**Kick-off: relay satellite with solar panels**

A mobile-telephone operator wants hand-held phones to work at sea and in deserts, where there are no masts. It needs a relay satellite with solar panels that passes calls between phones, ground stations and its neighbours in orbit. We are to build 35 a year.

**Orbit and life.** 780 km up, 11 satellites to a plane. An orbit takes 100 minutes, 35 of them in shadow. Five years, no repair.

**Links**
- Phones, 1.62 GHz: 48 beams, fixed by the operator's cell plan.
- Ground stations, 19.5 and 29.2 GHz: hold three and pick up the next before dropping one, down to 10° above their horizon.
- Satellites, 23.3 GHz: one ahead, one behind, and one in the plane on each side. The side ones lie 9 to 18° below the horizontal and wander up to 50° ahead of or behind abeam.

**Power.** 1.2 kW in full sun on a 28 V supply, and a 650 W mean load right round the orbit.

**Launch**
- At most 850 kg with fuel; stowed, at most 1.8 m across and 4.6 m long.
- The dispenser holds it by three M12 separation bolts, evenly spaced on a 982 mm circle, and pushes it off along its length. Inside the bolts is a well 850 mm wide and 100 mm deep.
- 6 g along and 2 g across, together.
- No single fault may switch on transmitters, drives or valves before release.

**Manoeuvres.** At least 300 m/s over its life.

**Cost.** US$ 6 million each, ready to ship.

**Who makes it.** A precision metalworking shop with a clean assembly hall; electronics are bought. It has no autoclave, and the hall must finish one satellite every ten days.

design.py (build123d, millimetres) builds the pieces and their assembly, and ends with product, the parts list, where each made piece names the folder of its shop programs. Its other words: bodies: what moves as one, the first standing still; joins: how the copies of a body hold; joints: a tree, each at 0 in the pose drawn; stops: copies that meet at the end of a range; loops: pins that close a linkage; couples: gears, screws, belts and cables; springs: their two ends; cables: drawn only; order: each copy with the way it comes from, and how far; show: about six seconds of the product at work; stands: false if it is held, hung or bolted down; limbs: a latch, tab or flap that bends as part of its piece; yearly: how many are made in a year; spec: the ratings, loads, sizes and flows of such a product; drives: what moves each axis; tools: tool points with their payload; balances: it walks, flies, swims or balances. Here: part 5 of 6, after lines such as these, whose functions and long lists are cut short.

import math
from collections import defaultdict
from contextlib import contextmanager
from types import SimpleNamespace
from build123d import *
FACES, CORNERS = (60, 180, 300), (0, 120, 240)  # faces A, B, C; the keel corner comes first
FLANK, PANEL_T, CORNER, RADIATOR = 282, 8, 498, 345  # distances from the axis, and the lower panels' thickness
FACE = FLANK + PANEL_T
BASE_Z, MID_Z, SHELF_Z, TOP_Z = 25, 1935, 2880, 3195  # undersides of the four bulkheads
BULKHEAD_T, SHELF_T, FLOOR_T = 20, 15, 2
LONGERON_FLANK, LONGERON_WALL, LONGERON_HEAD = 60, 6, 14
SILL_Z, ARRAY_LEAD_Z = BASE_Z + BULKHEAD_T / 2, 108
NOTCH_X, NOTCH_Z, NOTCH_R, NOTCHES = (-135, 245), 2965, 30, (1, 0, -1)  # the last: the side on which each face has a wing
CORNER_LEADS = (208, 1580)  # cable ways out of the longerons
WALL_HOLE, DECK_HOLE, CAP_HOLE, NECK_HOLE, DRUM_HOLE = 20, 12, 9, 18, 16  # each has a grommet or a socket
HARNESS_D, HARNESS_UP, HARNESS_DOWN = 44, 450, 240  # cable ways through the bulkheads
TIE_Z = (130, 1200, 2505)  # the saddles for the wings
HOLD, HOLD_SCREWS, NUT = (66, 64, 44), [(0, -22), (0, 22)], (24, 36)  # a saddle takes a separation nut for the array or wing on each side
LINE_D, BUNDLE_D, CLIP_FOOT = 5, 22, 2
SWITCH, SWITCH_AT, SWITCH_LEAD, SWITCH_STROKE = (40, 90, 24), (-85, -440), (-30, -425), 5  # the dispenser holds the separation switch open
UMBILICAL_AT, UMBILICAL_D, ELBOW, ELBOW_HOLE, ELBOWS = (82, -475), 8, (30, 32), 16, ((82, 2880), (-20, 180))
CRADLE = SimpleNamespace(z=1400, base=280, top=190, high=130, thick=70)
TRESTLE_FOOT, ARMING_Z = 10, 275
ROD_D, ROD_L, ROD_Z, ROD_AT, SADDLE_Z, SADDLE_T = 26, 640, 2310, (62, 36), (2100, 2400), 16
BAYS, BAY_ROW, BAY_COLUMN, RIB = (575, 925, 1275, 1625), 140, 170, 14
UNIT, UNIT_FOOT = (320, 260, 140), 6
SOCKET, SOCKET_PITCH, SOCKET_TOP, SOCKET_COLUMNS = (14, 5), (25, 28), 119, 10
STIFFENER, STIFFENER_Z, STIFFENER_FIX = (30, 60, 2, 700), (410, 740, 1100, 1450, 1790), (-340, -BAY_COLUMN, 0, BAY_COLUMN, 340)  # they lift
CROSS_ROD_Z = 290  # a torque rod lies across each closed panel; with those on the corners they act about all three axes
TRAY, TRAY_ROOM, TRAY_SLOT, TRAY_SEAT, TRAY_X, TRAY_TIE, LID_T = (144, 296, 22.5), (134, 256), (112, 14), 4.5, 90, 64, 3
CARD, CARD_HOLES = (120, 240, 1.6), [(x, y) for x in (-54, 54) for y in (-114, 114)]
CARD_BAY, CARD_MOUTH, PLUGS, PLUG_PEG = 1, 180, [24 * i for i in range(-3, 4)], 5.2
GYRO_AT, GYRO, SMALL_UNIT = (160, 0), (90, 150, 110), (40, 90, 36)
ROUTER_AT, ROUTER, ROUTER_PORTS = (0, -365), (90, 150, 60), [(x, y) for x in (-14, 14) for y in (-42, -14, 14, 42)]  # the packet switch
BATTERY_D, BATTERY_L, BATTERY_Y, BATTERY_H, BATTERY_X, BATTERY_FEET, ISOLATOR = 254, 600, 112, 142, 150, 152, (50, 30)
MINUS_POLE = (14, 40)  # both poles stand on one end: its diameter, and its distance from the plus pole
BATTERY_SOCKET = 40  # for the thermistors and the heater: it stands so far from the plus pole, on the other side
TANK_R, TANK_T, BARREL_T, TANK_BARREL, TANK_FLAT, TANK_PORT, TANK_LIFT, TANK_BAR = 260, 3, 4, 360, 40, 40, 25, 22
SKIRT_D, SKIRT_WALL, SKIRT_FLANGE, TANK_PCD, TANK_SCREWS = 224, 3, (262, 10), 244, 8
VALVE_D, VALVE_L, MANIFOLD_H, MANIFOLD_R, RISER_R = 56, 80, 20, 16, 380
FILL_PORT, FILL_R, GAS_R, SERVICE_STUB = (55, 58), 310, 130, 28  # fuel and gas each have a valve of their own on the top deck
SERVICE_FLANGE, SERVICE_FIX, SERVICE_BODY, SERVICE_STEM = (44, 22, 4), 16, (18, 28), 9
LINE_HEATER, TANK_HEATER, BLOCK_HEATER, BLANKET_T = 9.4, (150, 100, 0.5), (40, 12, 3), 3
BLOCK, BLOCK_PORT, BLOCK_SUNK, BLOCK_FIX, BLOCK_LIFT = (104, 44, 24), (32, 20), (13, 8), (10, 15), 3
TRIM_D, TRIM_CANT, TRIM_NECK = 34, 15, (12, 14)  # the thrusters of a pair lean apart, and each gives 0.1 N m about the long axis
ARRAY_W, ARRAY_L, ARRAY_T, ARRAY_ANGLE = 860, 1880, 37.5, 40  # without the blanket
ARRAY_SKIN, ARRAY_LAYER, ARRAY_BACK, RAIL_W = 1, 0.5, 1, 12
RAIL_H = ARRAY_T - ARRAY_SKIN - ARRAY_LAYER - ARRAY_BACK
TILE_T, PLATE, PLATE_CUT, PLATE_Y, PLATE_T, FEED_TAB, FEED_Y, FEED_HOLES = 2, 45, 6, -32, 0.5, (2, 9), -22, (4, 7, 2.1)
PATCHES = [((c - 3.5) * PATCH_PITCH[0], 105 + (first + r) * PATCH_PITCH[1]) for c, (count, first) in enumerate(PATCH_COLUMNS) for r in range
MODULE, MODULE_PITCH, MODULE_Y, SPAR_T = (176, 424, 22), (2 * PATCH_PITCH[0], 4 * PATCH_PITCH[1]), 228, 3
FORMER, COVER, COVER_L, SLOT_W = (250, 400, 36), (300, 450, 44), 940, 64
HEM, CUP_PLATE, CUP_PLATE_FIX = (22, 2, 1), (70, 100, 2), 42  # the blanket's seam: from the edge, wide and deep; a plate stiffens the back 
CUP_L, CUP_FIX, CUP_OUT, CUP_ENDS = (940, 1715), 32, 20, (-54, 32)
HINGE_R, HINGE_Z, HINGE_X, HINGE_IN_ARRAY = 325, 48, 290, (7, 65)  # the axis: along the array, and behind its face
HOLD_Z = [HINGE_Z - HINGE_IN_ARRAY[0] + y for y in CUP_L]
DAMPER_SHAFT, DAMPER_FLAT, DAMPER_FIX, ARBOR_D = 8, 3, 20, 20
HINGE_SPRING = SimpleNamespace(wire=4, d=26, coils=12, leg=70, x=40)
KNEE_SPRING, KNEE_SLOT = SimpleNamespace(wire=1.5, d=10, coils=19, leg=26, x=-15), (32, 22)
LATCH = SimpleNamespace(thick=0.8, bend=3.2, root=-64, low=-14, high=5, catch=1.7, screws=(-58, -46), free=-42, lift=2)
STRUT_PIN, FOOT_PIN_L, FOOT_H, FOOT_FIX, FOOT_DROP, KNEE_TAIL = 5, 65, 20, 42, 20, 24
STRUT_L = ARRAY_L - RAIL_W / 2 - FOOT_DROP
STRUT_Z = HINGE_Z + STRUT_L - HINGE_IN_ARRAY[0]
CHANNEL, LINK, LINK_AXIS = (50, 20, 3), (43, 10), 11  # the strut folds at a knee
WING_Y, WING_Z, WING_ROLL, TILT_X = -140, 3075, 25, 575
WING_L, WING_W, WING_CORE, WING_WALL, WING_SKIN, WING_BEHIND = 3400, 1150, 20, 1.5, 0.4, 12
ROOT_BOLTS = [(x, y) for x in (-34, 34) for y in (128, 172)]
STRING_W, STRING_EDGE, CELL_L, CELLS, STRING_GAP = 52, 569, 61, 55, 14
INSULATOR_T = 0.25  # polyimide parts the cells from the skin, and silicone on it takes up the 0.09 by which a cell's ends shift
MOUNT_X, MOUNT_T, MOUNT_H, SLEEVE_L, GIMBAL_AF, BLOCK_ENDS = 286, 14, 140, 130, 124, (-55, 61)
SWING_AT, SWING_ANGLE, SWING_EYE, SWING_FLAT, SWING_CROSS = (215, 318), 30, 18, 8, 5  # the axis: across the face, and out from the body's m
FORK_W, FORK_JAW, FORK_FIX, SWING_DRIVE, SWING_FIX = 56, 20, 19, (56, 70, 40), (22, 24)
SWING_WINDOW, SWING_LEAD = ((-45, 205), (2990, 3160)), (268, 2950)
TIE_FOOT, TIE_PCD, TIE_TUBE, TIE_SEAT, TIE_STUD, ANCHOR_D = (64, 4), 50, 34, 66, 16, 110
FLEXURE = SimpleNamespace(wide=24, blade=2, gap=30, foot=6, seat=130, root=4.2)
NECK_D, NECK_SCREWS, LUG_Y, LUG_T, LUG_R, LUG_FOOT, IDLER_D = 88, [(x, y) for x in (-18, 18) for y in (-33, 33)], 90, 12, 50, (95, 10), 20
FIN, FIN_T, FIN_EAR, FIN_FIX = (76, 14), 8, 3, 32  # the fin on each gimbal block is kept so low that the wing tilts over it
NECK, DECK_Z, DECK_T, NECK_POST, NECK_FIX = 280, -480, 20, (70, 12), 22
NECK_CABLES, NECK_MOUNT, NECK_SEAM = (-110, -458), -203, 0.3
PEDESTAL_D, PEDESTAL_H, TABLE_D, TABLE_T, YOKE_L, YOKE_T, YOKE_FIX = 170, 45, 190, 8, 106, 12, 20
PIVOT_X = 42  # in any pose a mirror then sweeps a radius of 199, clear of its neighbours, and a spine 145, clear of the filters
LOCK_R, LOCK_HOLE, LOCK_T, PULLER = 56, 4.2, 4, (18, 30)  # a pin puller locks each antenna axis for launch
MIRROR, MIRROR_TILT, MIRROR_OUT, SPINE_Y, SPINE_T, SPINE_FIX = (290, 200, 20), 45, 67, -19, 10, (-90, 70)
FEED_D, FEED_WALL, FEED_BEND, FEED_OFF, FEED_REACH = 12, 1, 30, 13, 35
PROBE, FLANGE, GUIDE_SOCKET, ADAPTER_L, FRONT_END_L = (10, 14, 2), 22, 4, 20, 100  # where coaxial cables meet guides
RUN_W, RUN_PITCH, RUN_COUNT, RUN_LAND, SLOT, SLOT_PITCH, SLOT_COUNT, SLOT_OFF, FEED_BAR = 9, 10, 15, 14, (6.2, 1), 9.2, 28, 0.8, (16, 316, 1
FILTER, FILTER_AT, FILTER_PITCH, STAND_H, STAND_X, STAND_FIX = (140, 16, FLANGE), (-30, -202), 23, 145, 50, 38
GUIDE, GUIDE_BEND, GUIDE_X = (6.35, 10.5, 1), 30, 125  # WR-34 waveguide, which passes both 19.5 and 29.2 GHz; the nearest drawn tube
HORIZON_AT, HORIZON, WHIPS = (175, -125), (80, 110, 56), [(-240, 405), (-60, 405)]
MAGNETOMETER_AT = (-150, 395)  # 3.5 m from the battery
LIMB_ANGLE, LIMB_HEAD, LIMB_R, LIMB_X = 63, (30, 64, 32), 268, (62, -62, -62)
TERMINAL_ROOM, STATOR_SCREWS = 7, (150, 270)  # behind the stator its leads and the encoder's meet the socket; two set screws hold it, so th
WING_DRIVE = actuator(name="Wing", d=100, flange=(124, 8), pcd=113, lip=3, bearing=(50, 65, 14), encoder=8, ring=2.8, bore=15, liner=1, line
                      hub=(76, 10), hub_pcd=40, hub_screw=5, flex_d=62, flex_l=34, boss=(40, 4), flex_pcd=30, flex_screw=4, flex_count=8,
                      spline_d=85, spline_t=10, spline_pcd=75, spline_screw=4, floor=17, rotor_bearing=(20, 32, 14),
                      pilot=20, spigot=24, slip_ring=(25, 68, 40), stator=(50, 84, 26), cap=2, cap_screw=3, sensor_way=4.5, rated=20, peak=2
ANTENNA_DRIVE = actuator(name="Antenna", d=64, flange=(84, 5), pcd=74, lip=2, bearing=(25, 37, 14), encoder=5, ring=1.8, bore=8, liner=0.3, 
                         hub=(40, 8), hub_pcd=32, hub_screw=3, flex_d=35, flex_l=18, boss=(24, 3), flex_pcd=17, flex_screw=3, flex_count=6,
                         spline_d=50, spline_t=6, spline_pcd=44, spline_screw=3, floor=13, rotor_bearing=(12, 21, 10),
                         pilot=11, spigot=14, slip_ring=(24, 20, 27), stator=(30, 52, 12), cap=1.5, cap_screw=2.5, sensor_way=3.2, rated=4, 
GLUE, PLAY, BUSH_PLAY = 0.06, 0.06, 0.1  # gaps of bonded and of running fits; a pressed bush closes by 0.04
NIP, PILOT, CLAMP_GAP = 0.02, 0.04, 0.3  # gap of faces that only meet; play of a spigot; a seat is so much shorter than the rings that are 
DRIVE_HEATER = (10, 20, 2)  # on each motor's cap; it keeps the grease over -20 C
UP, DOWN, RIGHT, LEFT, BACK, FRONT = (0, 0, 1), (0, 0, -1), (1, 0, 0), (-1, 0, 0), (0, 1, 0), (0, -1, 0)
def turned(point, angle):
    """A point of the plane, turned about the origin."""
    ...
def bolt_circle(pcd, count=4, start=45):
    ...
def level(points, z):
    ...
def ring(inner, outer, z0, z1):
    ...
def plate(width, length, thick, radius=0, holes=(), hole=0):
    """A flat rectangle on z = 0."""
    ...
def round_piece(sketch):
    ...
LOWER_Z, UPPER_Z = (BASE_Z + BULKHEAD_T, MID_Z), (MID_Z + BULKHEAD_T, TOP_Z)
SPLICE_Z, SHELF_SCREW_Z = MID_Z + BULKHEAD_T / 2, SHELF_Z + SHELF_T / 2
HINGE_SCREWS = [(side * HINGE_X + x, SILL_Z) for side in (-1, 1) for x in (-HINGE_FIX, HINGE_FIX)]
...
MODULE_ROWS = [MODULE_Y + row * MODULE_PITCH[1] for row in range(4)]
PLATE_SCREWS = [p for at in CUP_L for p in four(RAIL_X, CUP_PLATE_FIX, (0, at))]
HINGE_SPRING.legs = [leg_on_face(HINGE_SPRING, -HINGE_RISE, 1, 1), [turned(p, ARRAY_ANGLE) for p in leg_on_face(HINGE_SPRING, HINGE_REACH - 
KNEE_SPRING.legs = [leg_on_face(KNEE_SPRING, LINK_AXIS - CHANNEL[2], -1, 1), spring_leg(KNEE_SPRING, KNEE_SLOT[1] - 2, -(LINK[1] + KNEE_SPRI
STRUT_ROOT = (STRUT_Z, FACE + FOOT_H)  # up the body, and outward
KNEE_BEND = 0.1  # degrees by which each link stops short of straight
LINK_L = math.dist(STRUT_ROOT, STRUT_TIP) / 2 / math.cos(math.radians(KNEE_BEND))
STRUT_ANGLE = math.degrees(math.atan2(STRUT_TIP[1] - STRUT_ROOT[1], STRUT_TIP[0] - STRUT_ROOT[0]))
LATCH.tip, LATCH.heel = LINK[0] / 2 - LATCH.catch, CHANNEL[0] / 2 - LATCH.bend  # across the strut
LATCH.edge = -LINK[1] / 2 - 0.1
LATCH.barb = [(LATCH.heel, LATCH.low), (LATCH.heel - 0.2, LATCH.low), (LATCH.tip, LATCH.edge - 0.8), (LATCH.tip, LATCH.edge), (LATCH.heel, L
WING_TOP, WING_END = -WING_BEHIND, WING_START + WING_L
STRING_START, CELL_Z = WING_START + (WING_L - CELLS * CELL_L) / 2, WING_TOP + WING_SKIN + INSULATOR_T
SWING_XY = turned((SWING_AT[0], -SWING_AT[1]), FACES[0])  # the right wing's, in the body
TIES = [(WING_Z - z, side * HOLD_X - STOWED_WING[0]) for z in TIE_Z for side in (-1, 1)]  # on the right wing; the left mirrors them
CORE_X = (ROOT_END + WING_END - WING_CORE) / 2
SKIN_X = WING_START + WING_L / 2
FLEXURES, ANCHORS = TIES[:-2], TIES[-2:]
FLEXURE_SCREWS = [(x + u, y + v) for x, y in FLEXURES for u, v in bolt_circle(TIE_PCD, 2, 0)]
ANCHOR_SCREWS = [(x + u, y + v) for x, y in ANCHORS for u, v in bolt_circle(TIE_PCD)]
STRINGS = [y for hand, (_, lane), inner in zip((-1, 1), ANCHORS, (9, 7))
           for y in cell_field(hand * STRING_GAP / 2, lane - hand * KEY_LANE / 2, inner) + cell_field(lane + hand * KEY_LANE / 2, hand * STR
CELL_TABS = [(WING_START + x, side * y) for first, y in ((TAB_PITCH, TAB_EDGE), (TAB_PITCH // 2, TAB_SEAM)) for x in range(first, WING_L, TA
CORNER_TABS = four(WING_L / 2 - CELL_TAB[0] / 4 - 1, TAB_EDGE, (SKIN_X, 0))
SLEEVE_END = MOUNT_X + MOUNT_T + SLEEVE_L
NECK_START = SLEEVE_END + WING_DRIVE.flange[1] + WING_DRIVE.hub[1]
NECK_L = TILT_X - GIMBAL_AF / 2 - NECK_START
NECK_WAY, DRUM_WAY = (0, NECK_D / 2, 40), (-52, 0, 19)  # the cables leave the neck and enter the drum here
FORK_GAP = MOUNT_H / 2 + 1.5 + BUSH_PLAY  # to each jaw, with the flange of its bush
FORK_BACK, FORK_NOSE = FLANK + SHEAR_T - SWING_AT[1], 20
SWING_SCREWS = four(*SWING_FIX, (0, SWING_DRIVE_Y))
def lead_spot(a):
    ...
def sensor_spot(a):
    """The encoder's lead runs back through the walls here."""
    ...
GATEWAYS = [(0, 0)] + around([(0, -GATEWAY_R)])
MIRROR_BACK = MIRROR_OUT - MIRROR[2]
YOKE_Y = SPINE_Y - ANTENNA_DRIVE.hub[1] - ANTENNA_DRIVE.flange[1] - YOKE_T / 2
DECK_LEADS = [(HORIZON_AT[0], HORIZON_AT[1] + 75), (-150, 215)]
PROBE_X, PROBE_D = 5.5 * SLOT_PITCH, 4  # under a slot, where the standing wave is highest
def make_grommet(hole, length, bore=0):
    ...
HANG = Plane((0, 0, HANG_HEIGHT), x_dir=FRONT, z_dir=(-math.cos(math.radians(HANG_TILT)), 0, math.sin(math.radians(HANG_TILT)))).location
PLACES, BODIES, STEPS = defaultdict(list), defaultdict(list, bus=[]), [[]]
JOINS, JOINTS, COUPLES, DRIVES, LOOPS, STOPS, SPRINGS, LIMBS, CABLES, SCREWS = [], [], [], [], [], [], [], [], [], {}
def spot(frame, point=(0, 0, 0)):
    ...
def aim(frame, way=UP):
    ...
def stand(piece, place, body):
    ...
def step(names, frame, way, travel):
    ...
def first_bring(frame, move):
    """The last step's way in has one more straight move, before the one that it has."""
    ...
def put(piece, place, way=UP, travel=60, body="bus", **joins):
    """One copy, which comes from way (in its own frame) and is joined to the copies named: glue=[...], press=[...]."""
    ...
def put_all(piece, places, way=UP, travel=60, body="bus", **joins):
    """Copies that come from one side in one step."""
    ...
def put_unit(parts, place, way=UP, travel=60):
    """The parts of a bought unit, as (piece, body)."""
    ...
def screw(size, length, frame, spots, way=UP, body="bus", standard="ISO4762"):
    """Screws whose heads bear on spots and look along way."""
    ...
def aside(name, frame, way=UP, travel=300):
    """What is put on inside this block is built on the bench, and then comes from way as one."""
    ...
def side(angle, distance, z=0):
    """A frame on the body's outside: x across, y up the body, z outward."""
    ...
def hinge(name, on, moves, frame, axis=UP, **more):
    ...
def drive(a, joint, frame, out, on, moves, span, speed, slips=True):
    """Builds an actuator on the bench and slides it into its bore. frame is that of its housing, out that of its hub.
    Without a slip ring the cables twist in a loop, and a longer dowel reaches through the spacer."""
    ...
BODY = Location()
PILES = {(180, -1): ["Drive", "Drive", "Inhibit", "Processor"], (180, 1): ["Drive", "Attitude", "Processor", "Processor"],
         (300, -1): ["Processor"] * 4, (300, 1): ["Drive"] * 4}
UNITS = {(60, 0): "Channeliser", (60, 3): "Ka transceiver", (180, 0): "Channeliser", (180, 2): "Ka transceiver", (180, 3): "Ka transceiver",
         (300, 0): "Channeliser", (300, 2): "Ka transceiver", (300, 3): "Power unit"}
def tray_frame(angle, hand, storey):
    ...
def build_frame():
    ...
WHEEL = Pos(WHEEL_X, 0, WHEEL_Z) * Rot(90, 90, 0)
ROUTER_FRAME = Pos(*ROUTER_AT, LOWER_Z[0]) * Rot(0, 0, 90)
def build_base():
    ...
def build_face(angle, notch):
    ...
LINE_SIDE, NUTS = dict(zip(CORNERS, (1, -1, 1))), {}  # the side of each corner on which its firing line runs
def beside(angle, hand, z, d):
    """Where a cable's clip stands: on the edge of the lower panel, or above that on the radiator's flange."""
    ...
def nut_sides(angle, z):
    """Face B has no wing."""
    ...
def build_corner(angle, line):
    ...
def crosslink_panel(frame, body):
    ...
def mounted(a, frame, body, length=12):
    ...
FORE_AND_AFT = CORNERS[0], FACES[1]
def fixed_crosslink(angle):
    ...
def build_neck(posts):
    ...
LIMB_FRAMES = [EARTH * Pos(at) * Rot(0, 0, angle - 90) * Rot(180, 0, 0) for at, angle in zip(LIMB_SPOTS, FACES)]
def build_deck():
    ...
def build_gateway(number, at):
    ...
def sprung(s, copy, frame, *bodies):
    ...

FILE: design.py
def build_array(letter, angle):
    name, inner, outer = f"array {letter}", f"inner strut {letter}", f"outer strut {letter}"
    axis, skin = side(angle, HINGE_R, HINGE_Z), side(angle, FACE)
    face = axis * Rot(ARRAY_ANGLE, 0, 0) * Pos(0, -HINGE_IN_ARRAY[0], HINGE_IN_ARRAY[1])
    back = face * Pos(0, 0, -ARRAY_T)
    bases, buffers = [], []
    for x in (-HINGE_X, HINGE_X):
        with aside(f"hinge {letter} {x}", skin):
            bases.append(put("Hinge base", skin * Pos(x, HINGE_Z)))
            for turn in (-90, 90):
                put("Hinge bush", axis * Pos(x, 0) * Rot(0, turn, 0), UP, 20, press=bases[-1:])
            buffers.append(put("Hinge buffer", skin * Pos(x, HINGE_Z - 15, 6), glue=bases[-1:]))
    screw(5, 25, skin, level(HINGE_SCREWS, 6))
    root_foot = put("Strut foot", skin * Pos(0, STRUT_Z))
    screw(5, 20, skin, level(FOOT_SCREWS, 4))
    with aside(name, skin, UP, 200):
        sheet = put("Array face", face, body=name)
        layer = put("Patch layer", face * Pos(0, 0, -ARRAY_SKIN), DOWN, body=name, glue=[sheet])
        tiles = put_all("Radiating patch", [face * Pos(x, y, -ARRAY_SKIN) for x, y in PATCHES], body=name, glue=[layer])
        middle, under = face * Pos(0, 0, RAIL_Z - RAIL_H / 2), face * Pos(0, 0, RAIL_Z) * Rot(0, 180, 0)
        rails = put_all("Side rail", [middle * Pos(x, 0) for x in (-RAIL_X, RAIL_X)], DOWN, body=name, glue=[layer])
        rails += [put(piece, middle * Pos(0, y), DOWN, body=name, glue=[layer]) for piece, y in (("Hinge rail", RAIL_W / 2), ("Tip rail", ARRAY_L - RAIL_W / 2))]
        for x in (-MODULE_PITCH[0], MODULE_PITCH[0]):
            rails.append(put("Array spar", under * Pos(x, ARRAY_L / 2), body=name, glue=[layer]))
            ways = [under * Pos(x + SPAR_T / 2, y, MODULE[2] + 1) * Rot(0, 90, 0) for y in MODULE_ROWS]
            put_all("Spar grommet", ways, UP, 10, name, press=rails[-1:])
        put_all("Transceiver module", [under * Pos((i - 1.5) * MODULE_PITCH[0], y) for i in range(4) for y in MODULE_ROWS], body=name, glue=[layer])
        plates = put_all("Patch plate", [face * Pos(x, y, TILE_T - ARRAY_SKIN) for x, y in PATCHES], UP, 20, name)
        JOINS.extend([metal, tile, "glue"] for metal, tile in zip(plates, tiles))
        cover = put("Array back", back * Pos(0, 0, ARRAY_BACK), DOWN, body=name, glue=rails)
        put("Beam former", back * Pos(0, COVER_L) * Rot(0, 180, 0), body=name, glue=[cover])
        put("Array socket", back * Pos(*ARRAY_LEAD, -NIP) * Rot(0, 180, 0), UP, 20, name, glue=[cover])
        stiffened = [back * Pos(hand * (ARRAY_W - CUP_PLATE[0]) / 2, y, -CUP_PLATE[2]) * Rot(0, 0, 90 - 90 * hand) for hand in (-1, 1) for y in CUP_L]
        put_all("Cup plate", stiffened, DOWN, body=name, glue=[cover])
        screw(4, 10, back, level(PLATE_SCREWS, -CUP_PLATE[2]), DOWN, name, "ISO7380")
        put("Array blanket", back, DOWN, body=name, glue=[cover])
        put("Beam former cover", back * Pos(0, COVER_L) * Rot(0, 180, 0), body=name, glue=[cover])
        arms = put_all("Hinge arm", [back * Pos(x, HINGE_IN_ARRAY[0]) * Rot(180, 0, 0) for x in (-HINGE_X, HINGE_X)], body=name)
        tip_foot = put("Strut foot", back * Pos(0, STRUT_L) * Rot(0, 180, 0), body=name)
        screw(5, 16, back, level(ARM_SCREWS + TIP_SCREWS, -4), DOWN, name)
        for hand in (-1, 1):
            cups = [middle * Pos(hand * ARRAY_W / 2, y) * Rot(0, 0, 90 - 90 * hand) for y in CUP_L]
            seated = put_all("Hold-down cup", cups, RIGHT, body=name)
            screw(5, 16, middle, [(hand * (ARRAY_W / 2 + 8), at + y, 0) for at in CUP_L for y in (-CUP_FIX, CUP_FIX)], (hand, 0, 0), name)
            put_all("Bolt catcher", [cup * Pos(CUP_OUT, 0, CUP_ENDS[1]) for cup in cups], UP, 90, name)
    between = (0, *turned((900, 0), ARRAY_ANGLE / 2))
    for x, arm in zip((-HINGE_X, HINGE_X), arms):
        here = axis * Pos(x, 0)
        sprung(HINGE_SPRING, put("Hinge spring", here, RIGHT, 110), here, "bus", name)
        put("Hinge pin", here * Rot(0, 90, 0), UP, 145, name)
        first_bring(axis, between)
        put("Cross pin", here * Rot(ARRAY_ANGLE - 90, 0, 0) * Pos(0, 0, -12), UP, 30, name, press=[arm])
        put_unit([("Damper case", "bus"), ("Damper rotor", name)], here * Rot(0, 90, 0), DOWN, 30)
        first_bring(axis, between)
        screw(4, 10, here, [(-24, 0, -DAMPER_FIX)], LEFT)
        first_bring(axis, between)
    root = side(angle, STRUT_ROOT[1], STRUT_ROOT[0]) * Rot(STRUT_ANGLE + KNEE_BEND, 0, 0)
    knee = root * Pos(0, LINK_L) * Rot(-2 * KNEE_BEND, 0, 0)
    tip = knee * Pos(0, LINK_L)
    with aside(f"strut {letter}", face, BACK, 25):
        channel = put("Inner strut", root, body=inner)
        put("Knee stop", root * Pos(0, LINK_L + KNEE_TAIL - 6, LINK[1] / 2), DOWN, body=inner, glue=[channel])
        put("Outer strut", knee, DOWN, body=outer)
        sprung(KNEE_SPRING, put("Knee spring", knee, DOWN, 40, inner), knee, inner, outer)
        put("Knee pin", knee * Pos(-CHANNEL[0] / 2, 0) * Rot(0, 90, 0), UP, 60, inner, press=[channel])
        leaf = put("Knee latch", root * Pos(0, LINK_L), RIGHT, 20, inner)
        screw(3, 4, root, [(CHANNEL[0] / 2 + LATCH.thick, LINK_L + y, 0) for y in LATCH.screws], RIGHT, inner, "ISO7380")
    first_bring(face, (ARRAY_W / 2 + 100, 0, 0))
    put("Strut pin", root * Pos(-FOOT_PIN_L / 2, 0) * Rot(0, 90, 0), UP, 80, press=[root_foot])
    put("Strut pin", tip * Pos(-FOOT_PIN_L / 2, 0) * Rot(0, 90, 0), UP, 80, name, press=[tip_foot])
    LIMBS.append({"name": f"latch {letter}", "of": leaf, "box": [[0, LATCH.free, LATCH.low - 1], [CHANNEL[0], 2 * KNEE_TAIL, LATCH.high + 1]],
                  "at": spot(root, ((CHANNEL[0] + LATCH.thick) / 2, LINK_L + LATCH.free, 0)), "axis": aim(root, DOWN), "range": [0, LATCH.lift]})
    hinge(name, "bus", name, axis, RIGHT, range=[-ARRAY_ANGLE, 0], after={f"latch {letter}": LATCH.lift})
    hinge(f"strut root {letter}", "bus", inner, root, RIGHT)
    hinge(f"strut knee {letter}", inner, outer, knee, RIGHT)
    LOOPS.append({"between": [outer, name], "at": spot(tip), "axis": aim(tip, RIGHT)})
    STOPS.append({"joint": name, "at": 0, "between": [arms[0], buffers[0]]})
    STOPS.append({"joint": name, "at": -ARRAY_ANGLE, "between": [seated[1], NUTS[(angle + 60) % 360, -1, HOLD_Z[1]]]})
    return SimpleNamespace(name=name, angle=angle, back=back, axis=axis)


WING_SIDES = ("right", 1), ("left", -1)

def mount_frame(hand):
    return Plane((hand * (MOUNT_X + MOUNT_T), WING_Y, WING_Z), x_dir=(0, hand, 0), z_dir=(hand, 0, 0)).location


def fork_frame(hand):
    return side(hand * FACES[0], SWING_AT[1], WING_Z) * Pos(hand * SWING_AT[0], 0)


def build_mount(word, hand):
    """The fork with its swinging arm; the left arm is the right one turned over."""
    arm, mount, fork = f"{word} mount", mount_frame(hand), fork_frame(hand)
    axis = Pos(hand * SWING_XY[0], SWING_XY[1], WING_Z) * Rot(0, 0, 90 * hand)
    with aside(arm, fork, UP, 250):
        jaws = put("Gimbal fork", fork)
        for turn in (-90, 90):
            put("Idler bush", fork * Rot(turn, 0, 0) * Pos(0, 0, FORK_GAP), DOWN, 20, press=[jaws])
        case, output = stand("Swing actuator case", fork, "bus"), stand("Swing actuator output", axis, arm)
        step([case, output], fork, UP, 60)
        screw(4, 50, fork, level(SWING_SCREWS, FORK_BACK + MOUNT_T + SWING_DRIVE[2]))
        with aside(f"{word} sleeve", fork, UP, 80):
            leg = put("Gimbal mount", mount * Rot(0, 0, 90 - 90 * hand), body=arm)
            put("Wall grommet", mount * Pos(*lead_spot(WING_DRIVE), -MOUNT_T) * Rot(180, 0, 0), UP, 20, arm, press=[leg])
            put("Gimbal sleeve", mount, body=arm)
            screw(5, 25, mount, level(bolt_circle(WING_DRIVE.pcd), -MOUNT_T), DOWN, arm)
        put("Swing pin", axis, UP, 260, arm)
        put("Swing cross pin", axis * Rot(90, 0, 0) * Pos(0, 0, -SWING_EYE), UP, 45, arm, press=[leg])
    screw(6, 25, fork, [(x, SHELF_SCREW_Z - WING_Z, FORK_BACK + MOUNT_T) for x in (-FORK_FIX, FORK_FIX)])
    screw(6, 30, BODY, level([p for p in FORK_TOPS if p[0] * hand > 0], DECK_TOP))
    hinge(f"{word} wing swing", "bus", arm, axis, (0, 0, hand), range=[-SWING_ANGLE, 0])
    DRIVES.append({"joint": f"{word} wing swing", "by": [case, output], "rated": 20, "peak": 30, "speed": 1, "brake": True})


def build_wing(word, hand):
    a, arm, yoke, name, mount = WING_DRIVE, f"{word} mount", f"{word} gimbal", f"{word} wing", mount_frame(hand)
    wing = Plane((hand * TILT_X, WING_Y, WING_Z), x_dir=(hand, 0, 0), z_dir=(0, *turned((-1, 0), WING_ROLL))).location
    orbit = mount * Pos(0, 0, SLEEVE_L + a.flange[1])
    neck = wing * Pos(NECK_START - TILT_X, 0) * Rot(0, 90, 0)
    block = wing * Rot(90, 0, 0)
    tilt, drum = block * Pos(0, 0, BLOCK_ENDS[1] + a.flange[1]), block * Pos(0, 0, BLOCK_ENDS[0]) * Rot(180, 0, 0)
    lugs = [block * Rot(0, turn, 0) * Pos(0, 0, LUG_Y) for turn in (0, 180)]
    drive(a, f"{word} wing orbit", orbit, neck * Pos(0, 0, -a.hub[1]), arm, yoke, [-180, 180], 2)
    mounted(a, orbit, arm, 16)
    collar = put("Gimbal neck", neck, body=yoke)
    put("Neck grommet", neck * Pos(NECK_WAY) * Rot(-90, 0, 0), UP, 20, yoke, press=[collar])
    screw(5, 16, neck, level(bolt_circle(a.hub_pcd), 8), body=yoke)
    put("Gimbal block", block, RIGHT, body=yoke)
    screw(4, 14, neck, level(NECK_SCREWS, NECK_L + 6), body=yoke)
    fin = block * Rot(90 - 90 * hand, 0, 0) * Pos(0, GIMBAL_AF / 2)
    put("Gimbal fin", fin, BACK, 30, yoke)
    screw(3, 8, fin, [(x, FIN_EAR, 0) for x in (-FIN_FIX, FIN_FIX)], BACK, yoke, "ISO7380")
    drive(a, f"{word} wing tilt", tilt, tilt, yoke, name, [-90, 90], 1, slips=False)
    mounted(a, tilt, yoke, 16)
    idler = put("Idler drum", drum, body=yoke)
    screw(4, 16, drum, level(bolt_circle(a.pcd), 8), body=yoke)
    put("Drum grommet", drum * Pos(DRUM_WAY) * Rot(0, -90, 0), UP, 10, yoke, press=[idler])
    put("Drive spacer", tilt * Pos(0, 0, a.hub[1]), body=name)
    driven = put("Wing lug", lugs[0], body=name)
    screw(5, 25, lugs[0], level(bolt_circle(a.hub_pcd), LUG_T - 6), body=name)
    put("Wing socket", lugs[0] * Pos(0, 0, LUG_T), UP, 20, name, glue=[driven])
    with aside(f"{word} idler lug", lugs[1]):
        lug = put("Wing lug", lugs[1], body=name)
        put("Idler bush", lugs[1], DOWN, 20, name, press=[lug])
    with aside(name, wing, RIGHT, 200):
        floor = wing * Pos(0, 0, WING_TOP - WING_CORE)

        def laid(x, z, thick):
            """A flat piece, turned over for the left wing."""
            return floor * Pos(x, 0, z + thick / 2) * Rot(90 - 90 * hand, 0, 0) * Pos(0, 0, -thick / 2)
        back = put("Wing back skin", laid(SKIN_X, -WING_SKIN, WING_SKIN), body=name)
        inside = [put("Wing root", wing * Pos(0, 0, WING_TOP), body=name, glue=[back]), put("Wing core", laid(CORE_X, 0, WING_CORE), (0, 0, hand), body=name, glue=[back])]
        for piece, ties, turn in (("Wing insert", FLEXURES, 45), ("Anchor insert", ANCHORS, 0)):
            inside += put_all(piece, [floor * Pos(x, hand * y) * Rot(0, 0, turn) for x, y in ties], body=name, glue=[back, inside[1]])
        inside += put_all("Wing edge", [floor * Pos(CORE_X, y * (WING_W - WING_CORE) / 2, WING_CORE / 2) for y in (-1, 1)], body=name, glue=[back])
        inside.append(put("Wing tip", floor * Pos(WING_END - WING_CORE / 2, 0, WING_CORE / 2) * Rot(0, 0, 90), body=name, glue=[back]))
        front = put("Wing skin", laid(SKIN_X, WING_CORE, WING_SKIN), (0, 0, hand), body=name, glue=inside)
        film = put("Wing insulator", laid(SKIN_X, WING_CORE + WING_SKIN, INSULATOR_T), (0, 0, hand), body=name, glue=[front])
        put_all("Cell string", [wing * Pos(SKIN_X, hand * y, CELL_Z) for y in STRINGS], body=name, glue=[film])
        for piece, tabs in (("Cell tab", CELL_TABS), ("Corner tab", CORNER_TABS)):
            put_all(piece, [wing * Pos(x, y, CELL_Z + NIP) for x, y in tabs], body=name, glue=[film])
        for x, y in TIES:
            post = floor * Pos(x, hand * y, -WING_SKIN) * Rot(180, 0, 0)
            with aside(f"{word} tie {TIES.index((x, y)) + 1}", post, UP, 30):
                if (x, y) in ANCHORS:
                    put("Tie post", post, body=name)
                    put("Wing bolt catcher", post * Pos(0, 0, TIE_SEAT) * Rot(180, 0, 0), UP, 170, name)
                else:
                    put("Flexure post", post, body=name)
                    put("Short bolt catcher", post * Pos(0, 0, FLEXURE.seat) * Rot(180, 0, 0), UP, 35, name)
                    first_bring(post, (0, 40, 0))
        for spots, foot in ((FLEXURE_SCREWS, FLEXURE.foot), (ANCHOR_SCREWS, TIE_FOOT[1])):
            screw(4, 16, floor, [(x, hand * y, -WING_SKIN - foot) for x, y in spots], DOWN, name)
    screw(6, 30, wing, [(x, y * k, WING_TOP) for x, y in ROOT_BOLTS for k in (-1, 1)], body=name)
    return SimpleNamespace(hand=hand, name=name, arm=arm, yoke=yoke, orbit=orbit, neck=neck, drum=drum, tilt=tilt, wing=wing)


ORBIT_LINE, BATTERY_SADDLES = build_frame()
POSTS = build_base()
# The harness is laid in the open frame. Face C, with the power unit, is closed first and plugged from both sides; face B is plugged
# through the open face A; the two radios of face A are plugged through its window
SKINS = {face_angle: build_face(face_angle, wing_notch) for face_angle, wing_notch in zip(FACES[::-1], NOTCHES[::-1])}
STEERED = build_neck(POSTS)
build_deck()
GATEWAY_UNITS = [build_gateway(i + 1, at) for i, at in enumerate(GATEWAYS)]
for corner_angle in CORNERS:
    build_corner(corner_angle, ORBIT_LINE)
ARRAYS = [build_array(letter, face_angle) for letter, face_angle in zip("ABC", FACES)]
for link_angle in FORE_AND_AFT:
    crosslink_panel(fixed_crosslink(link_angle), "bus")
WINGS = [build_wing(*wing_side) for wing_side in WING_SIDES]



WIRE, COAX, FOIL = "#ecebe8 plastic", "copper", "gold"
INNER_WAY = 200  # leads that stay in the equipment bay run this far from the axis
LANES = [(u * hand, v) for u, vs in ((7.5, (0, 7, -7, 14, -14)), (14.5, (0, 7, -7))) for v in vs for hand in (1, -1)]
TAKEN = defaultdict(int)


def local(frame, *points):
    return [tuple((frame * Pos(p)).position) for p in points]


def run(d, points, body="bus", frame=BODY):
    """A cable's points along straight legs, with each corner rounded."""
    plane = Plane(HANG * frame)
    points = [plane.origin + plane.x_dir * x + plane.y_dir * y + plane.z_dir * z for x, y, z in points]
    legs = [b - a for a, b in zip(points, points[1:])]
    ways = [leg.normalized() for leg in legs]
    backs = [0, *(5 * d * math.tan(math.radians(a.get_angle(b)) / 2) for a, b in zip(ways, ways[1:])), 0]
    fits = [min(1, 0.98 * leg.length / (a + b + 1e-6)) for leg, a, b in zip(legs, backs, backs[1:])]
    marks = [(points[0], ways[0])]
    for i in range(1, len(legs)):
        back = backs[i] * min(fits[i - 1], fits[i])
        if back > 0.2:
            marks += [(points[i] - ways[i - 1] * back, ways[i - 1]), (points[i] + ways[i] * back, ways[i])]
    return [[body, [round(v, 2) for v in point], [round(v, 4) for v in way]] for point, way in marks + [(points[-1], ways[-1])]]


def cable(d, finish, points, *further):
    """points lie in the body; each further stretch is (body, frame, points)."""
    CABLES.append({"d": d, "finish": finish, "through": (run(d, points) if points else []) + [mark for body, frame, more in further for mark in run(d, more, body, frame)]})


def next_free(*key):
    TAKEN[key] += 1
    return TAKEN[key] - 1


def card_plug(angle, hand, storey, slot):
    """The corner that a card's plug faces, and the cable's first leg."""
    z = TRAY_SEAT + CARD[2] + 3
    return (angle + 60 * hand) % 360, local(tray_frame(angle, hand, storey), (CARD[0] / 2 - 2, PLUGS[slot], z), (TRAY[0] / 2 + 40, PLUGS[slot], z))


def unit_plug(angle, bay, hand):
    hand = -1 if angle == FACES[1] else hand  # the side toward face A
    y, z = socket_spot(next_free(angle, bay, hand))
    return (angle + 60 * hand) % 360, local(side(angle, FLANK), *[(hand * (UNIT[0] / 2 + out), BAYS[bay] + y, -z) for out in (SOCKET[1], 45)])


def supply(corner):
    return unit_plug(*next(place for place, unit in UNITS.items() if unit == "Power unit"), -1 if corner == CORNERS[2] else 1)


def along(plug, corner, radius, z):
    """From a plug into a free lane of a corner, and along it to the height z."""
    home, points = plug
    start = points[-1][2]
    u, v = LANES[next_free(corner, radius) % len(LANES)]
    lane = turned((u, v - radius), corner)
    if home != corner:
        points = points + [(*turned((u, v - INNER_WAY), a), start) for a in (home, corner)[:1 + (radius > HARNESS_DOWN)]]
    elif corner == CORNERS[0] and radius > RISER_R and start > CRADLE.z:  # past the orbit thruster's fuel line
        points = points + [(-22, -RISER_R - 20, start)]
    return points + ([(*lane, start), (*lane, z)] if abs(z - start) > 50 else [(*lane, (start + z) / 2)])


def connect(d, plug, other):
    cable(d, WIRE, along(plug, other[0], INNER_WAY, other[1][-1][2]) + other[1][::-1])


def on_corner(angle, *points):
    """Points given across a corner, up the body, and outward from the corner's face."""
    return local(side(angle, CORNER), *points)


def into_neck(plug, corner, angle, z, offset):
    """Down through the base bulkhead, and out through the hole in a post of the neck."""
    return along(plug, corner, HARNESS_DOWN, -30) + local(side(angle, NECK), (offset[0], z + offset[1] + 45, -90), (offset[0], z + offset[1], -90), (offset[0], z + offset[1], 30))


def to_stator(a, frame, behind):
    return local(frame, (*lead_spot(a), a.z_end - a.cap - behind), (*lead_spot(a), a.z_stator))


def to_slip_ring(a, frame, x, behind):
    return local(frame, *[(x, 0, a.z_end - a.cap - a.slip_ring[1] - out) for out in (behind, 0)])


def wire_drive(a, frame, body):
    """The encoder's three cores join the motor's at the socket's tails, behind the stator. The heater's two branch off the plug."""
    way, z, room, (x, _), cap = sensor_spot(a)[0], a.z_encoder + a.encoder / 2, a.z_end + TERMINAL_ROOM / 2, lead_spot(a), a.z_end - a.cap
    cable(0.8, WIRE, None, (body, frame, [(a.bearing[1] / 2, 0, z), (way, 0, z), (way, 0, room), (x + 4, 0, room), (x + 4, 0, cap + 1.5)]))
    cable(1.2, WIRE, None, (body, frame, level([(x, 5.5), (x, x), (-x, x), (-x, DRIVE_HEATER[1] / 2)], cap - 1)))


def wire_battery():
    """Plus and minus run as a close pair in the middle of one corner, so that their 43 A make hardly any coil."""
    corner, x, height = CORNERS[2], -(BATTERY_L + ISOLATOR[1]) / 2, SHELF_Z + SHELF_T + BATTERY_H
    for out, drop, pole, d in ((4.1, 0, 0, ISOLATOR[0]), (-4.1, 8.2, MINUS_POLE[1], MINUS_POLE[0])):
        start, way = supply(corner)[1], turned((0, -HARNESS_UP - out), corner)
        cable(8, WIRE, start + [(*way, start[-1][2]), (*way, height - drop), (x, BATTERY_Y + d / 2, height - pole)])
    loop = [(x, BATTERY_Y + out, height + 15) for out in (40, math.sqrt(ISOLATOR[0] ** 2 / 4 - 15 ** 2))]
    cable(3, WIRE, along(card_plug(*INHIBIT, 4), corner, HARNESS_UP, height + 15) + loop)


def wire_battery_socket():
    """Six cores: two thermistors, by which the power unit ends the charge, and the heater."""
    corner, x, height = CORNERS[2], -BATTERY_L / 2 - SOCKET[1], SHELF_Z + SHELF_T + BATTERY_H + BATTERY_SOCKET
    cable(4, WIRE, along(supply(corner), corner, HARNESS_UP, height) + [(x - out, BATTERY_Y, height) for out in (50, 0)])


def wire_electronics():
    def to_router(plug):
        port = ROUTER_PORTS[next_free("router")]
        cable(4, WIRE, along(plug, CORNERS[0], INNER_WAY, 400) + local(ROUTER_FRAME, *[(*port, ROUTER[2] + up) for up in (80, SOCKET[1])]))

    for (angle, hand), cards in PILES.items():
        for storey in range(len(cards)):
            plug = card_plug(angle, hand, storey, 0)
            connect(4, supply(plug[0]), plug)
    processors = [(*pile, storey) for pile, cards in PILES.items() for storey, card in enumerate(cards) if card == "Processor"]
    for (angle, bay), processor in zip([place for place, unit in UNITS.items() if unit != "Power unit"], processors):
        plug, control, traffic = (unit_plug(angle, bay, -1 if angle == FACES[0] else 1) for _ in range(3))
        connect(5, supply(CORNERS[2] if angle == FACES[1] else plug[0]), plug)
        connect(4, card_plug(*processor, 3), control)
        to_router(traffic)
    to_router(supply(CORNERS[0]))
    connect(4, supply(CORNERS[1]), card_plug(*INHIBIT, 1))


def wire_heaters():
    """One lead in each corner feeds the riser's heater and goes on to the block's; two more go to the tank.
    The keel's also feeds the orbit, fill and gas lines and the service valves. One lead runs along the front ends."""
    out, middle, run_z = LINE_HEATER / 2, (TANK_Z + TANK_TOP) / 2, RISER_PATH[1][1]
    for angle in CORNERS:
        turn = Rot(0, 0, angle)
        cable(2, WIRE, along(supply(angle), angle, HARNESS_UP, run_z + 60) + local(turn, (0, -RISER_R - 30, run_z + 60), (0, -RISER_R - out, run_z + 60)))
        cable(2, WIRE, local(turn, (0, -RISER_R - out, TOP_Z - 60), (0, 3 - HARNESS_UP, TOP_Z - 60), (0, 3 - HARNESS_UP, DECK_TOP + 15), (0, -RISER_R - BLOCK[1] / 2 - BLOCK_HEATER[2], DECK_TOP + 15)))
        if angle:
            cable(3, WIRE, along(supply(angle), angle, HARNESS_UP, middle) + local(turn, *[(x, -r, middle) for x, r in ((20, RISER_R), (0, TANK_R + 40), (0, TANK_R + BARREL_T + TANK_HEATER[2]))]))
    cable(2, WIRE, [(0, -200, run_z + out), (0, -200, FILL_PATH[1][1] - out)])
    cable(2, WIRE, [(0, -60, run_z - out), (0, -60, ORBIT_PATH[1][1] + out)])
    cable(2, WIRE, [(0, out - FILL_R, TOP_Z - 60), (0, -out - GAS_R, TOP_Z - 60)])
    for _, y in SERVICE_VALVES:
        cable(1.5, WIRE, [(out, y, TOP_Z - 30), (16, y, TOP_Z - 30), (16, y, TOP_Z - 2.5), (SERVICE_STEM / 2 + 1.5, y, TOP_Z - 2.5)])
    x, z = FILTER_AT[0] - GUIDE_X + FLANGE / 2 + BLOCK_HEATER[2] + 1, DECK_Z - DECK_T + GUIDE_SOCKET + FRONT_END_L / 2
    cable(2, WIRE, along(supply(CORNERS[0]), CORNERS[0], HARNESS_DOWN, -200) + [(x + 30, FILTER_AT[1] + 110, z)] + [(x, FILTER_AT[1] + i * FILTER_PITCH, z) for i in (3, -2)])


def wire_attitude():
    corner, earth = CORNERS[2], DECK_Z - DECK_T
    for angle, hand in zip(FACES[1:], (1, -1)):
        end = local(side(angle, FLANK), *[(hand * (ROD_L / 2 + out), CROSS_ROD_Z + ROD_AT[0], -ROD_AT[1] - back) for out, back in ((18, 45), (18, 0), (0, 0))])
        cable(3, WIRE, along(card_plug(*ATTITUDE, 3), corner, INNER_WAY, end[0][2]) + end)
    lead = local(WHEEL, (0, 30, -60), (0, 30, 6), (0, 21, 21), (0, 21, 30))
    cable(3, WIRE, along(card_plug(*ATTITUDE, 1), corner, INNER_WAY, lead[0][2]) + lead)
    cable(4, WIRE, along(card_plug(*ATTITUDE, 4), corner, INNER_WAY, 390) + [(*GYRO_AT, 390), (*GYRO_AT, LOWER_Z[0] + GYRO[2])])
    x, y = DECK_LEADS[1]
    cable(3, WIRE, along(card_plug(*ATTITUDE, 5), corner, HARNESS_DOWN, -240) + [(x, y + 3, DECK_Z + 130), (x, y + 3, earth - 22), (x, MAGNETOMETER_AT[1] - SMALL_UNIT[0] / 2, earth - 22)])
    (x, y), half = HORIZON_AT, HORIZON[0] / 2
    ways = [[(x + 25, y + 75), (x + 25, y + half)], [(x - 22, 60), (x - 22, y + half)], [(-110, 90), (0, 140), (110, 90), (x - 30, 20), (x - 30, y + half)]]
    for head, way in zip(LIMB_FRAMES, ways):  # over the deck to the horizon sensor
        cable(3, FOIL, local(head, (-LIMB_HEAD[0] / 2, 0, 14), (-45, 0, 14)) + level(way, earth - 14))
    (x, y), low = DECK_LEADS[0], DECK_Z - DECK_T - 35
    cable(4, WIRE, along(card_plug(*ATTITUDE, 6), CORNERS[1], HARNESS_DOWN, -300) + [(x, y, -400), (x, y, low), (x, HORIZON_AT[1] + HORIZON[1] / 2 - 15, low)])


def wire_corners():
    """Each corner's separation nuts hang on one line, which leaves by the hole low in the longeron."""
    def outward(plug, angle, z, x, y, out):
        return along(plug, angle, HARNESS_UP, z + y) + on_corner(angle, (x, z + y, -LONGERON_HEAD - 6), (x, z + y, out))

    def clipped(angle, hand, d, *heights):
        return [local(beside(angle, hand, z, d), (0, 0, CLIP_FOOT + d / 2))[0] for z in heights]

    def terminal(angle, hand, z, way, up=9):
        """Out of a separation nut, up or down the body."""
        return local(side(angle, CORNER, z) * nut_frame(hand), (0, way * NUT[0] / 2, up), (0, way * 44, up))
    for angle, hand in LINE_SIDE.items():
        cable(5, WIRE, outward(supply(angle), angle, CORNER_LEADS[0], 0, -5, 45) + terminal(angle, hand, TIE_Z[0], 1, up=26)[::-1])
        stations = sorted([*TIE_Z, *HOLD_Z])
        for low, high in zip(stations, stations[1:]):
            step_up = on_corner(angle, (hand * 56, MID_Z - 20, 5)) if low < MID_Z < high else []
            way = clipped(angle, hand, LINE_D, low + 100) + step_up + clipped(angle, hand, LINE_D, *[MID_Z + 40] * len(step_up), high - 100)
            cable(LINE_D, WIRE, terminal(angle, hand, low, 1) + way + terminal(angle, hand, high, -1)[::-1])
        for z in [z for z in stations if len(nut_sides(angle, z)) > 1]:
            cable(2, WIRE, terminal(angle, hand, z, -1, up=26) + terminal(angle, -hand, z, -1, up=26)[::-1])
        for x in (-1, 1):
            valve = Rot(0, 0, angle) * Pos(0, -RISER_R, DECK_TOP + BLOCK_LIFT) * trim_frame(x) * Pos(0, 0, TRIM_NECK[1] + 15)
            tail = local(Rot(0, 0, angle), *[(2.5 * x, -HARNESS_UP - 1, z) for z in (TOP_Z - 20, valve.position.Z)]) + local(valve, (0, -40, 0), (0, -TRIM_D / 2, 0))
            cable(3, WIRE, along(supply(angle), angle, HARNESS_UP, TOP_Z - 90) + tail)
        if angle:
            x, end = -hand * ROD_AT[0], ROD_Z - ROD_L / 2
            cable(4, WIRE, outward(card_plug(*ATTITUDE, 2), angle, CORNER_LEADS[0], 0, 5, 18)
                  + on_corner(angle, (x, CORNER_LEADS[0] + 5, 18)) + clipped(angle, -hand, LINE_D, 290, end - 150) + on_corner(angle, (x, end - 40, ROD_AT[1]), (x, end, ROD_AT[1])))
    keel = CORNERS[0]
    cable(4, WIRE, outward(card_plug(*INHIBIT, 2), keel, CORNER_LEADS[0], 5, 3, 22) + on_corner(keel, (5, ARMING_Z - 30, 22)))
    cable(4, WIRE, along(card_plug(*INHIBIT, 3), keel, HARNESS_UP, TOP_Z - 110) + [(*SWITCH_LEAD, z) for z in (TOP_Z - 45, DECK_TOP + 18)]
          + [(SWITCH_AT[0] + SWITCH[0] / 2, SWITCH_LEAD[1], DECK_TOP + 18)])
    cable(6, WIRE, outward(supply(keel), keel, CORNER_LEADS[1], 0, 0, CRADLE.high + 25) + on_corner(keel, (0, CRADLE.z + 24, CRADLE.high + 25)))
    cable(4, WIRE, local(side(FACES[2], 0), (0, BAYS[3], FLANK - UNIT[2] + 6), (0, BAYS[3], 80), (0, VALVE_Z + 25, 80), (0, VALVE_Z + 25, VALVE_D / 2)))
    # The umbilical: from its socket down behind the radiator, wrapped in foil along the keel, and inside to the power unit's ground input
    (x, top), (u, low), r = *ELBOWS, ELBOW[0] / 2
    cable(UMBILICAL_D, WIRE, [(*UMBILICAL_AT, DECK_TOP), (*UMBILICAL_AT, top)] + on_corner(keel, (x, top, -4)))
    cable(BUNDLE_D, FOIL, on_corner(keel, (x - r, top, 19), (-81, top, 19)) + clipped(keel, -1, BUNDLE_D, top - 74, 1990) + on_corner(keel, (-81, 1900, 13))
          + clipped(keel, -1, BUNDLE_D, 1800, 330) + on_corner(keel, (u - 42, low + 56, 14), (u - 0.6 * r, low + 0.8 * r, 14)))
    cable(UMBILICAL_D, WIRE, along(supply(keel), keel, HARNESS_UP, low + 90) + on_corner(keel, (u, low, -60), (u, low, -4)))

def wire_antennas():
    a, radios = ANTENNA_DRIVE, [place for place, unit in UNITS.items() if unit == "Ka transceiver"]
    rings, puller = a.z_end - a.cap + 9, (0, -LOCK_R, -a.flange[1] - YOKE_T - PULLER[1])  # where the leads leave a slip ring, and reach a yoke's lock

    def radio(number, corner):
        angle, bay = radios[number]
        return unit_plug(angle, bay, 1 if (angle + 60) % 360 == corner else -1)

    def guide(number, hand):
        x, y = FILTER_AT[0] + hand * GUIDE_X, FILTER_AT[1] + (number - 2) * FILTER_PITCH
        end = DECK_Z - DECK_T + GUIDE_SOCKET + (ADAPTER_L if hand > 0 else FRONT_END_L)
        return [(x, y, end), (x, y, end + 80 + 8 * number)]

    def to_feed_bar(panel):
        return local(panel, *[(PROBE_X, 0, -FEED_BAR[2] - out) for out in (22, 0)])
    for number in range(5):
        cable(3, COAX, along(radio(number % 4, CORNERS[0]), CORNERS[0], HARNESS_DOWN, -260) + guide(number, -1)[::-1])
    for number, (unit, corner, card) in enumerate(zip(GATEWAY_UNITS, (0, *CORNERS), GATEWAY_CARDS)):
        wire_drive(a, unit.azimuth, "bus")
        wire_drive(a, unit.elevation, unit.table)

        def arrive(start, offset):
            """To just behind the azimuth drive: inside the neck, or under a shroud."""
            if number == 0:
                return along(start, corner, HARNESS_DOWN, -300) if isinstance(start, tuple) else start
            if isinstance(start, tuple):
                return into_neck(start, corner, corner, NECK_CABLES[1], offset)
            return start + local(side(corner, NECK), (offset[0], NECK_CABLES[1] + 70, -130), (offset[0], NECK_CABLES[1] + offset[1], -130), (offset[0], NECK_CABLES[1] + offset[1], 30))
        room, rise, start = 28 if number else 60, TABLE_T + YOKE_L, rings - a.hub[1]
        cap, joint = YOKE_Y + YOKE_T / 2 + a.flange[1] + a.z_stator, SPINE_Y - a.hub[1] + a.z_end - a.cap - a.slip_ring[1] / 2
        cable(4, WIRE, arrive(card_plug(*card, 2), (5, 3)) + to_stator(a, unit.azimuth, room))
        cable(4, WIRE, arrive(card_plug(*card, 4), (-5, 3)) + to_slip_ring(a, unit.azimuth, 6, room))
        cable(3, COAX, arrive(guide(number, 1), (0, -2)) + to_slip_ring(a, unit.azimuth, 0, room - 5))
        cable(4, WIRE, None, (unit.table, unit.top, [(1.6, 0, start), (1.6, 0, 32), (1.6, -132, 32), (PIVOT_X - lead_spot(a)[0], -132, rise), (PIVOT_X - lead_spot(a)[0], cap, rise)]))
        cable(3, COAX, None, (unit.table, unit.top, [(-2.1, 0, start), (-2.1, 0, 26), (-2.1, joint, 26), (PIVOT_X, joint, rise - 60), (PIVOT_X, joint, rise - a.slip_ring[0] / 2)]))
        cable(3, COAX, None, (unit.dish, unit.mirror, [(0, SPINE_Y + start, -MIRROR_BACK), (0, 6, -MIRROR_BACK), (-FEED_OFF, 0, -16), (-FEED_OFF, 0, -PROBE[2])]))
        lock = YOKE_Y - YOKE_T / 2 - PULLER[1]  # the two locks branch off the elevation drive's cable
        cable(1.5, WIRE, None, (unit.table, unit.top, [(1.6, lock - 20, 34), (PIVOT_X, lock - 20, rise - LOCK_R), (PIVOT_X, lock, rise - LOCK_R)]))
        cable(1.5, WIRE, None, (unit.table, unit.top, [(1.6, 2, 26), (0, LOCK_R - 25, 26), (0, LOCK_R - PULLER[0] / 2, 26)]))
    for number, (whip, hand) in enumerate(zip(WHIPS, (-1, 1))):
        x, y, low = DECK_LEADS[1][0] + 2.5 * hand, DECK_LEADS[1][1], DECK_Z - DECK_T - 22
        start = along(radio(2, CORNERS[2]), CORNERS[2], HARNESS_DOWN, -260) if number else guide(4, 1)
        cable(3, COAX, start + [(x, y, DECK_Z + 110), (x, y, low), (whip[0], whip[1] - 50, low), (whip[0], whip[1] - 5, low)])
    for number, (name, angle, frame, out, panel) in enumerate(STEERED):
        plug = card_plug(*CROSSLINK_CARD, 2 + 2 * number)
        wire_drive(a, frame, "bus")
        cable(4, WIRE, into_neck(plug, angle, angle, NECK_CABLES[0], (4, 0)) + to_stator(a, frame, 30))
        cable(1.5, WIRE, into_neck(plug, angle, angle, NECK_CABLES[0], (0, -5)) + local(frame * Pos(puller), (0, 0, -40), (0, 0, 0)))
        cable(3, COAX, into_neck(radio(1 + number, angle), angle, angle, NECK_CABLES[0], (-4, 0)) + to_slip_ring(a, frame, 0, 22))
        cable(3, COAX, None, (name, BODY, local(out, (0, 0, rings), (0, 0, a.hub[1] + YOKE_T + 25)) + to_feed_bar(panel)))
    for number, angle, corner in zip((0, 3), FORE_AND_AFT, (CORNERS[0], CORNERS[2])):
        cable(3, COAX, into_neck(radio(number, corner), corner, angle, NECK_CABLES[0], (0, 0)) + local(side(angle, NECK), (PROBE_X, NECK_CABLES[0] - 25, 40)) + to_feed_bar(fixed_crosslink(angle)))


def wire_array(array):
    depth, gap = -STIFFENER[1] - 15, ARRAY_BACK + RAIL_H - MODULE[2] - 1
    cable(6, WIRE, local(side(array.angle, FLANK), (0, BAYS[0] - UNIT[1] / 2, depth), (0, ARRAY_LEAD_Z, depth), (0, ARRAY_LEAD_Z, PANEL_T + 2)),
          (array.name, array.back, [(*ARRAY_LEAD, -10), (*ARRAY_LEAD, 28), (*FORMER_LEAD, 28), (*FORMER_LEAD, 0)]))
    cable(2, WIRE, local(side(array.angle, FLANK), (20, BAYS[0] - UNIT[1] / 2, depth), (6, ARRAY_LEAD_Z, depth), (6, ARRAY_LEAD_Z, PANEL_T + 10), (HINGE_X - 90, ARRAY_LEAD_Z, PANEL_T + 10))
          + local(array.axis, (HINGE_X - 70, 0, -10), (HINGE_X - 43, 0, -10)))  # the damper's switch tells that the array is open
    for row, y in enumerate(MODULE_ROWS):
        for hand in (-1, 1):
            x = hand * (3 + 2 * (row % 3 > 0))
            start = FORMER_LEAD[1] + (3 if row > 1 else -3)
            cable(2, COAX, None, (array.name, array.back, [(x, start, 0), (x, start, gap), (x, y, gap), (hand * 1.5 * MODULE_PITCH[0], y, gap)]))


def wire_wing(wing, card):
    a, hand, keel = WING_DRIVE, wing.hand, CORNERS[0]
    back, loop = a.z_end - a.cap, DRUM_WAY[2] - BLOCK_ENDS[0]
    hole, cap = NECK_START - TILT_X + NECK_WAY[2], -BLOCK_ENDS[1] - a.flange[1] - back
    rings = SLEEVE_END + a.flange[1] + back + 9 - TILT_X
    wire_drive(a, wing.orbit, wing.arm)
    wire_drive(a, wing.tilt, wing.yoke)

    def arrive(plug, z):
        return along(plug, keel, HARNESS_UP, WING_Z + z) + [(hand * 40, -330, WING_Z + z), (hand * 70, -200, WING_Z + z), (hand * 110, WING_Y, WING_Z + z)]

    def cross(z, x):
        """On the gimbal: out of the neck, and through the drum to behind the tilt drive."""
        return [(rings, 0, z), (hole, 0, z), (hole, loop, z), (x, loop, z)]
    corner, face = CORNERS[1 if hand > 0 else 2], side(hand * FACES[0], 0)
    cable(3, WIRE, along(supply(corner), corner, HARNESS_UP, SWING_LEAD[1])
          + local(face, *[(hand * t, SWING_LEAD[1], out) for t, out in ((SWING_LEAD[0], FLANK - 30), (SWING_LEAD[0], SWING_AT[1]), (SWING_AT[0] + SWING_DRIVE[0] / 2, SWING_AT[1]))]))
    cable(4, WIRE, arrive(card_plug(*card, 2), 11), (wing.arm, BODY, to_stator(a, wing.orbit, 60)))
    cable(4, WIRE, arrive(card_plug(*card, 4), 4), (wing.arm, BODY, to_slip_ring(a, wing.orbit, 5, 20)))
    cable(6, WIRE, arrive(supply(keel), -4), (wing.arm, BODY, to_slip_ring(a, wing.orbit, -3, 20)))
    cable(4, WIRE, None, (wing.yoke, wing.wing, cross(4, -20) + [(10, loop + 7, 0), (lead_spot(a)[0], loop + 7, 0), (lead_spot(a)[0], cap - a.cap - TERMINAL_ROOM, 0)]))
    root, tip, top, edge = STRING_START + 4, STRING_START + CELLS * CELL_L - 4, CELL_Z + 0.8, STRING_EDGE - 20
    cable(6, WIRE, None, (wing.yoke, wing.wing, cross(-2.5, 0) + [(0, cap - 8, -2.5)]),
          (wing.name, wing.wing, [(0, -LUG_Y, 0), (0, -LUG_Y - 55, 0), (60, -LUG_Y - 55, 0), (root, -LUG_Y - 55, top + 3)]))
    for x in (root, tip):  # bus bars across the ends of the strings
        cable(2, "silver", None, (wing.name, wing.wing, [(x, -edge, top + 1), (x, edge, top + 1)]))
    cable(3, "silver", None, (wing.name, wing.wing, [(tip, 20, top + 1.5), (tip - 40, 0, top + 1), (root + 40, 0, top + 1), (root + 8, -20, top + 1.5)]))  # the return, in the seam


INHIBIT, ATTITUDE, CROSSLINK_CARD = (180, -1, 2), (180, 1, 1), (180, -1, 1)
GATEWAY_CARDS, WING_CARDS = [(300, 1, 2), (300, 1, 3), (180, -1, 0), (180, 1, 0)], [(300, 1, 0), (300, 1, 1)]
wire_battery()
wire_electronics()
wire_heaters()
wire_attitude()
wire_corners()
wire_antennas()
for each in ARRAYS:
    wire_array(each)
for each, wing_card in zip(WINGS, WING_CARDS):
    wire_wing(each, wing_card)
wire_battery_socket()


def copies(piece, shape):
    return [place * shape for place in PLACES[piece]]


if __name__ == "__main__":
    assembly = Compound(children=[
        *copies("Middle bulkhead", make_middle_bulkhead()),  # Middle bulkhead
        *copies("Line grommet", make_grommet(DECK_HOLE, 12, LINE_HEATER + 0.1)),  # Line grommet
        *copies("Harness grommet", make_grommet(HARNESS_D, 15)),  # Harness grommet
        *copies("Tank foot", make_tank_foot()),  # Tank foot
        *copies("Tank dome", make_tank_dome()),  # Tank dome
        *copies("Tank skirt", make_tank_skirt()),  # Tank skirt
        *copies("Tank vane", make_tank_vane()),  # Tank vane
        *copies("Vane tie", make_vane_tie()),  # Vane tie
        *copies("Tank barrel", make_tank_barrel()),  # Tank barrel
        *copies("Tank head", make_tank_head()),  # Tank head
        *copies("Tank heater", make_tank_heater()),  # Tank heater
        *copies("Upper tank blanket", tank_blanket(2 * TANK_FLAT + 10)),  # Upper tank blanket
        *copies("Lower tank blanket", tank_blanket(SKIRT_FLANGE[0] + 4)),  # Lower tank blanket
        *copies("Tank collar", make_tank_collar()),  # Tank collar
        *copies("Latch valve", make_latch_valve()),  # Latch valve
        *copies("Manifold", make_manifold()),  # Manifold
        *copies("Fuel riser", make_fuel_riser()),  # Fuel riser
        *copies("Orbit line", make_orbit_line()),  # Orbit line
        *copies("Fill line", make_fill_line()),  # Fill line
        *copies("Gas line", make_gas_line()),  # Gas line
        *copies("Riser heater", line_heater(RISER_PATH)),  # Riser heater
        *copies("Orbit line heater", line_heater(ORBIT_PATH, 18)),  # Orbit line heater
        *copies("Fill line heater", line_heater(FILL_PATH)),  # Fill line heater
        *copies("Lower keel longeron", make_lower_keel_longeron()),  # Lower keel longeron
        *copies("Wall grommet", make_grommet(WALL_HOLE, 8)),  # Wall grommet
        *copies("Upper keel longeron", make_upper_keel_longeron()),  # Upper keel longeron
        *copies("Splice plate", make_splice_plate()),  # Splice plate
        *copies("Lower longeron", make_lower_longeron()),  # Lower longeron
        *copies("Upper longeron", make_upper_longeron()),  # Upper longeron
        *copies("Frame bar", make_frame_bar()),  # Frame bar
        *copies("Battery shelf", make_battery_shelf()),  # Battery shelf
        *copies("Battery cradle", make_battery_cradle()),  # Battery cradle
        *copies("Battery", make_battery()),  # Battery
        *copies("Battery clamp", make_battery_clamp()),  # Battery clamp
        *copies("Battery isolator", make_battery_isolator()),  # Battery isolator
        *copies("Battery saddle", make_battery_saddle()),  # Battery saddle
        *copies("Top deck", make_top_deck()),  # Top deck
        *copies("Deck grommet", make_grommet(DECK_HOLE, 15)),  # Deck grommet
        *copies("Thruster block", make_thruster_block()),  # Thruster block
        *copies("Fuel union", make_fuel_union()),  # Fuel union
        *copies("Service valve", make_service_valve()),  # Service valve
        *copies("Valve heater", round_piece(ring(SERVICE_STEM + GLUE, SERVICE_STEM + 3, 6 - SERVICE_STUB, 0))),  # Valve heater
        *copies("Valve hood", make_valve_hood()),  # Valve hood
        *copies("Gas line heater", line_heater(GAS_PATH)),  # Gas line heater
        *copies("Line bracket", make_line_bracket()),  # Line bracket
        *copies("Long line bracket", make_long_line_bracket()),  # Long line bracket
        *copies("Line clamp", make_line_clamp()),  # Line clamp
        *copies("Block heater", plate(*BLOCK_HEATER)),  # Block heater
        *copies("Insulating washer", round_piece(ring(5.3, 10, 0, BLOCK_LIFT))),  # Insulating washer
        *copies("Trim thruster", make_trim_thruster()),  # Trim thruster
        *copies("Gallery plug", make_gallery_plug()),  # Gallery plug
        *copies("Magnetometer", small_box(SMALL_UNIT)),  # Magnetometer
        *copies("Base bulkhead", make_base_bulkhead()),  # Base bulkhead
        *copies("Wheel plate", make_wheel_plate()),  # Wheel plate
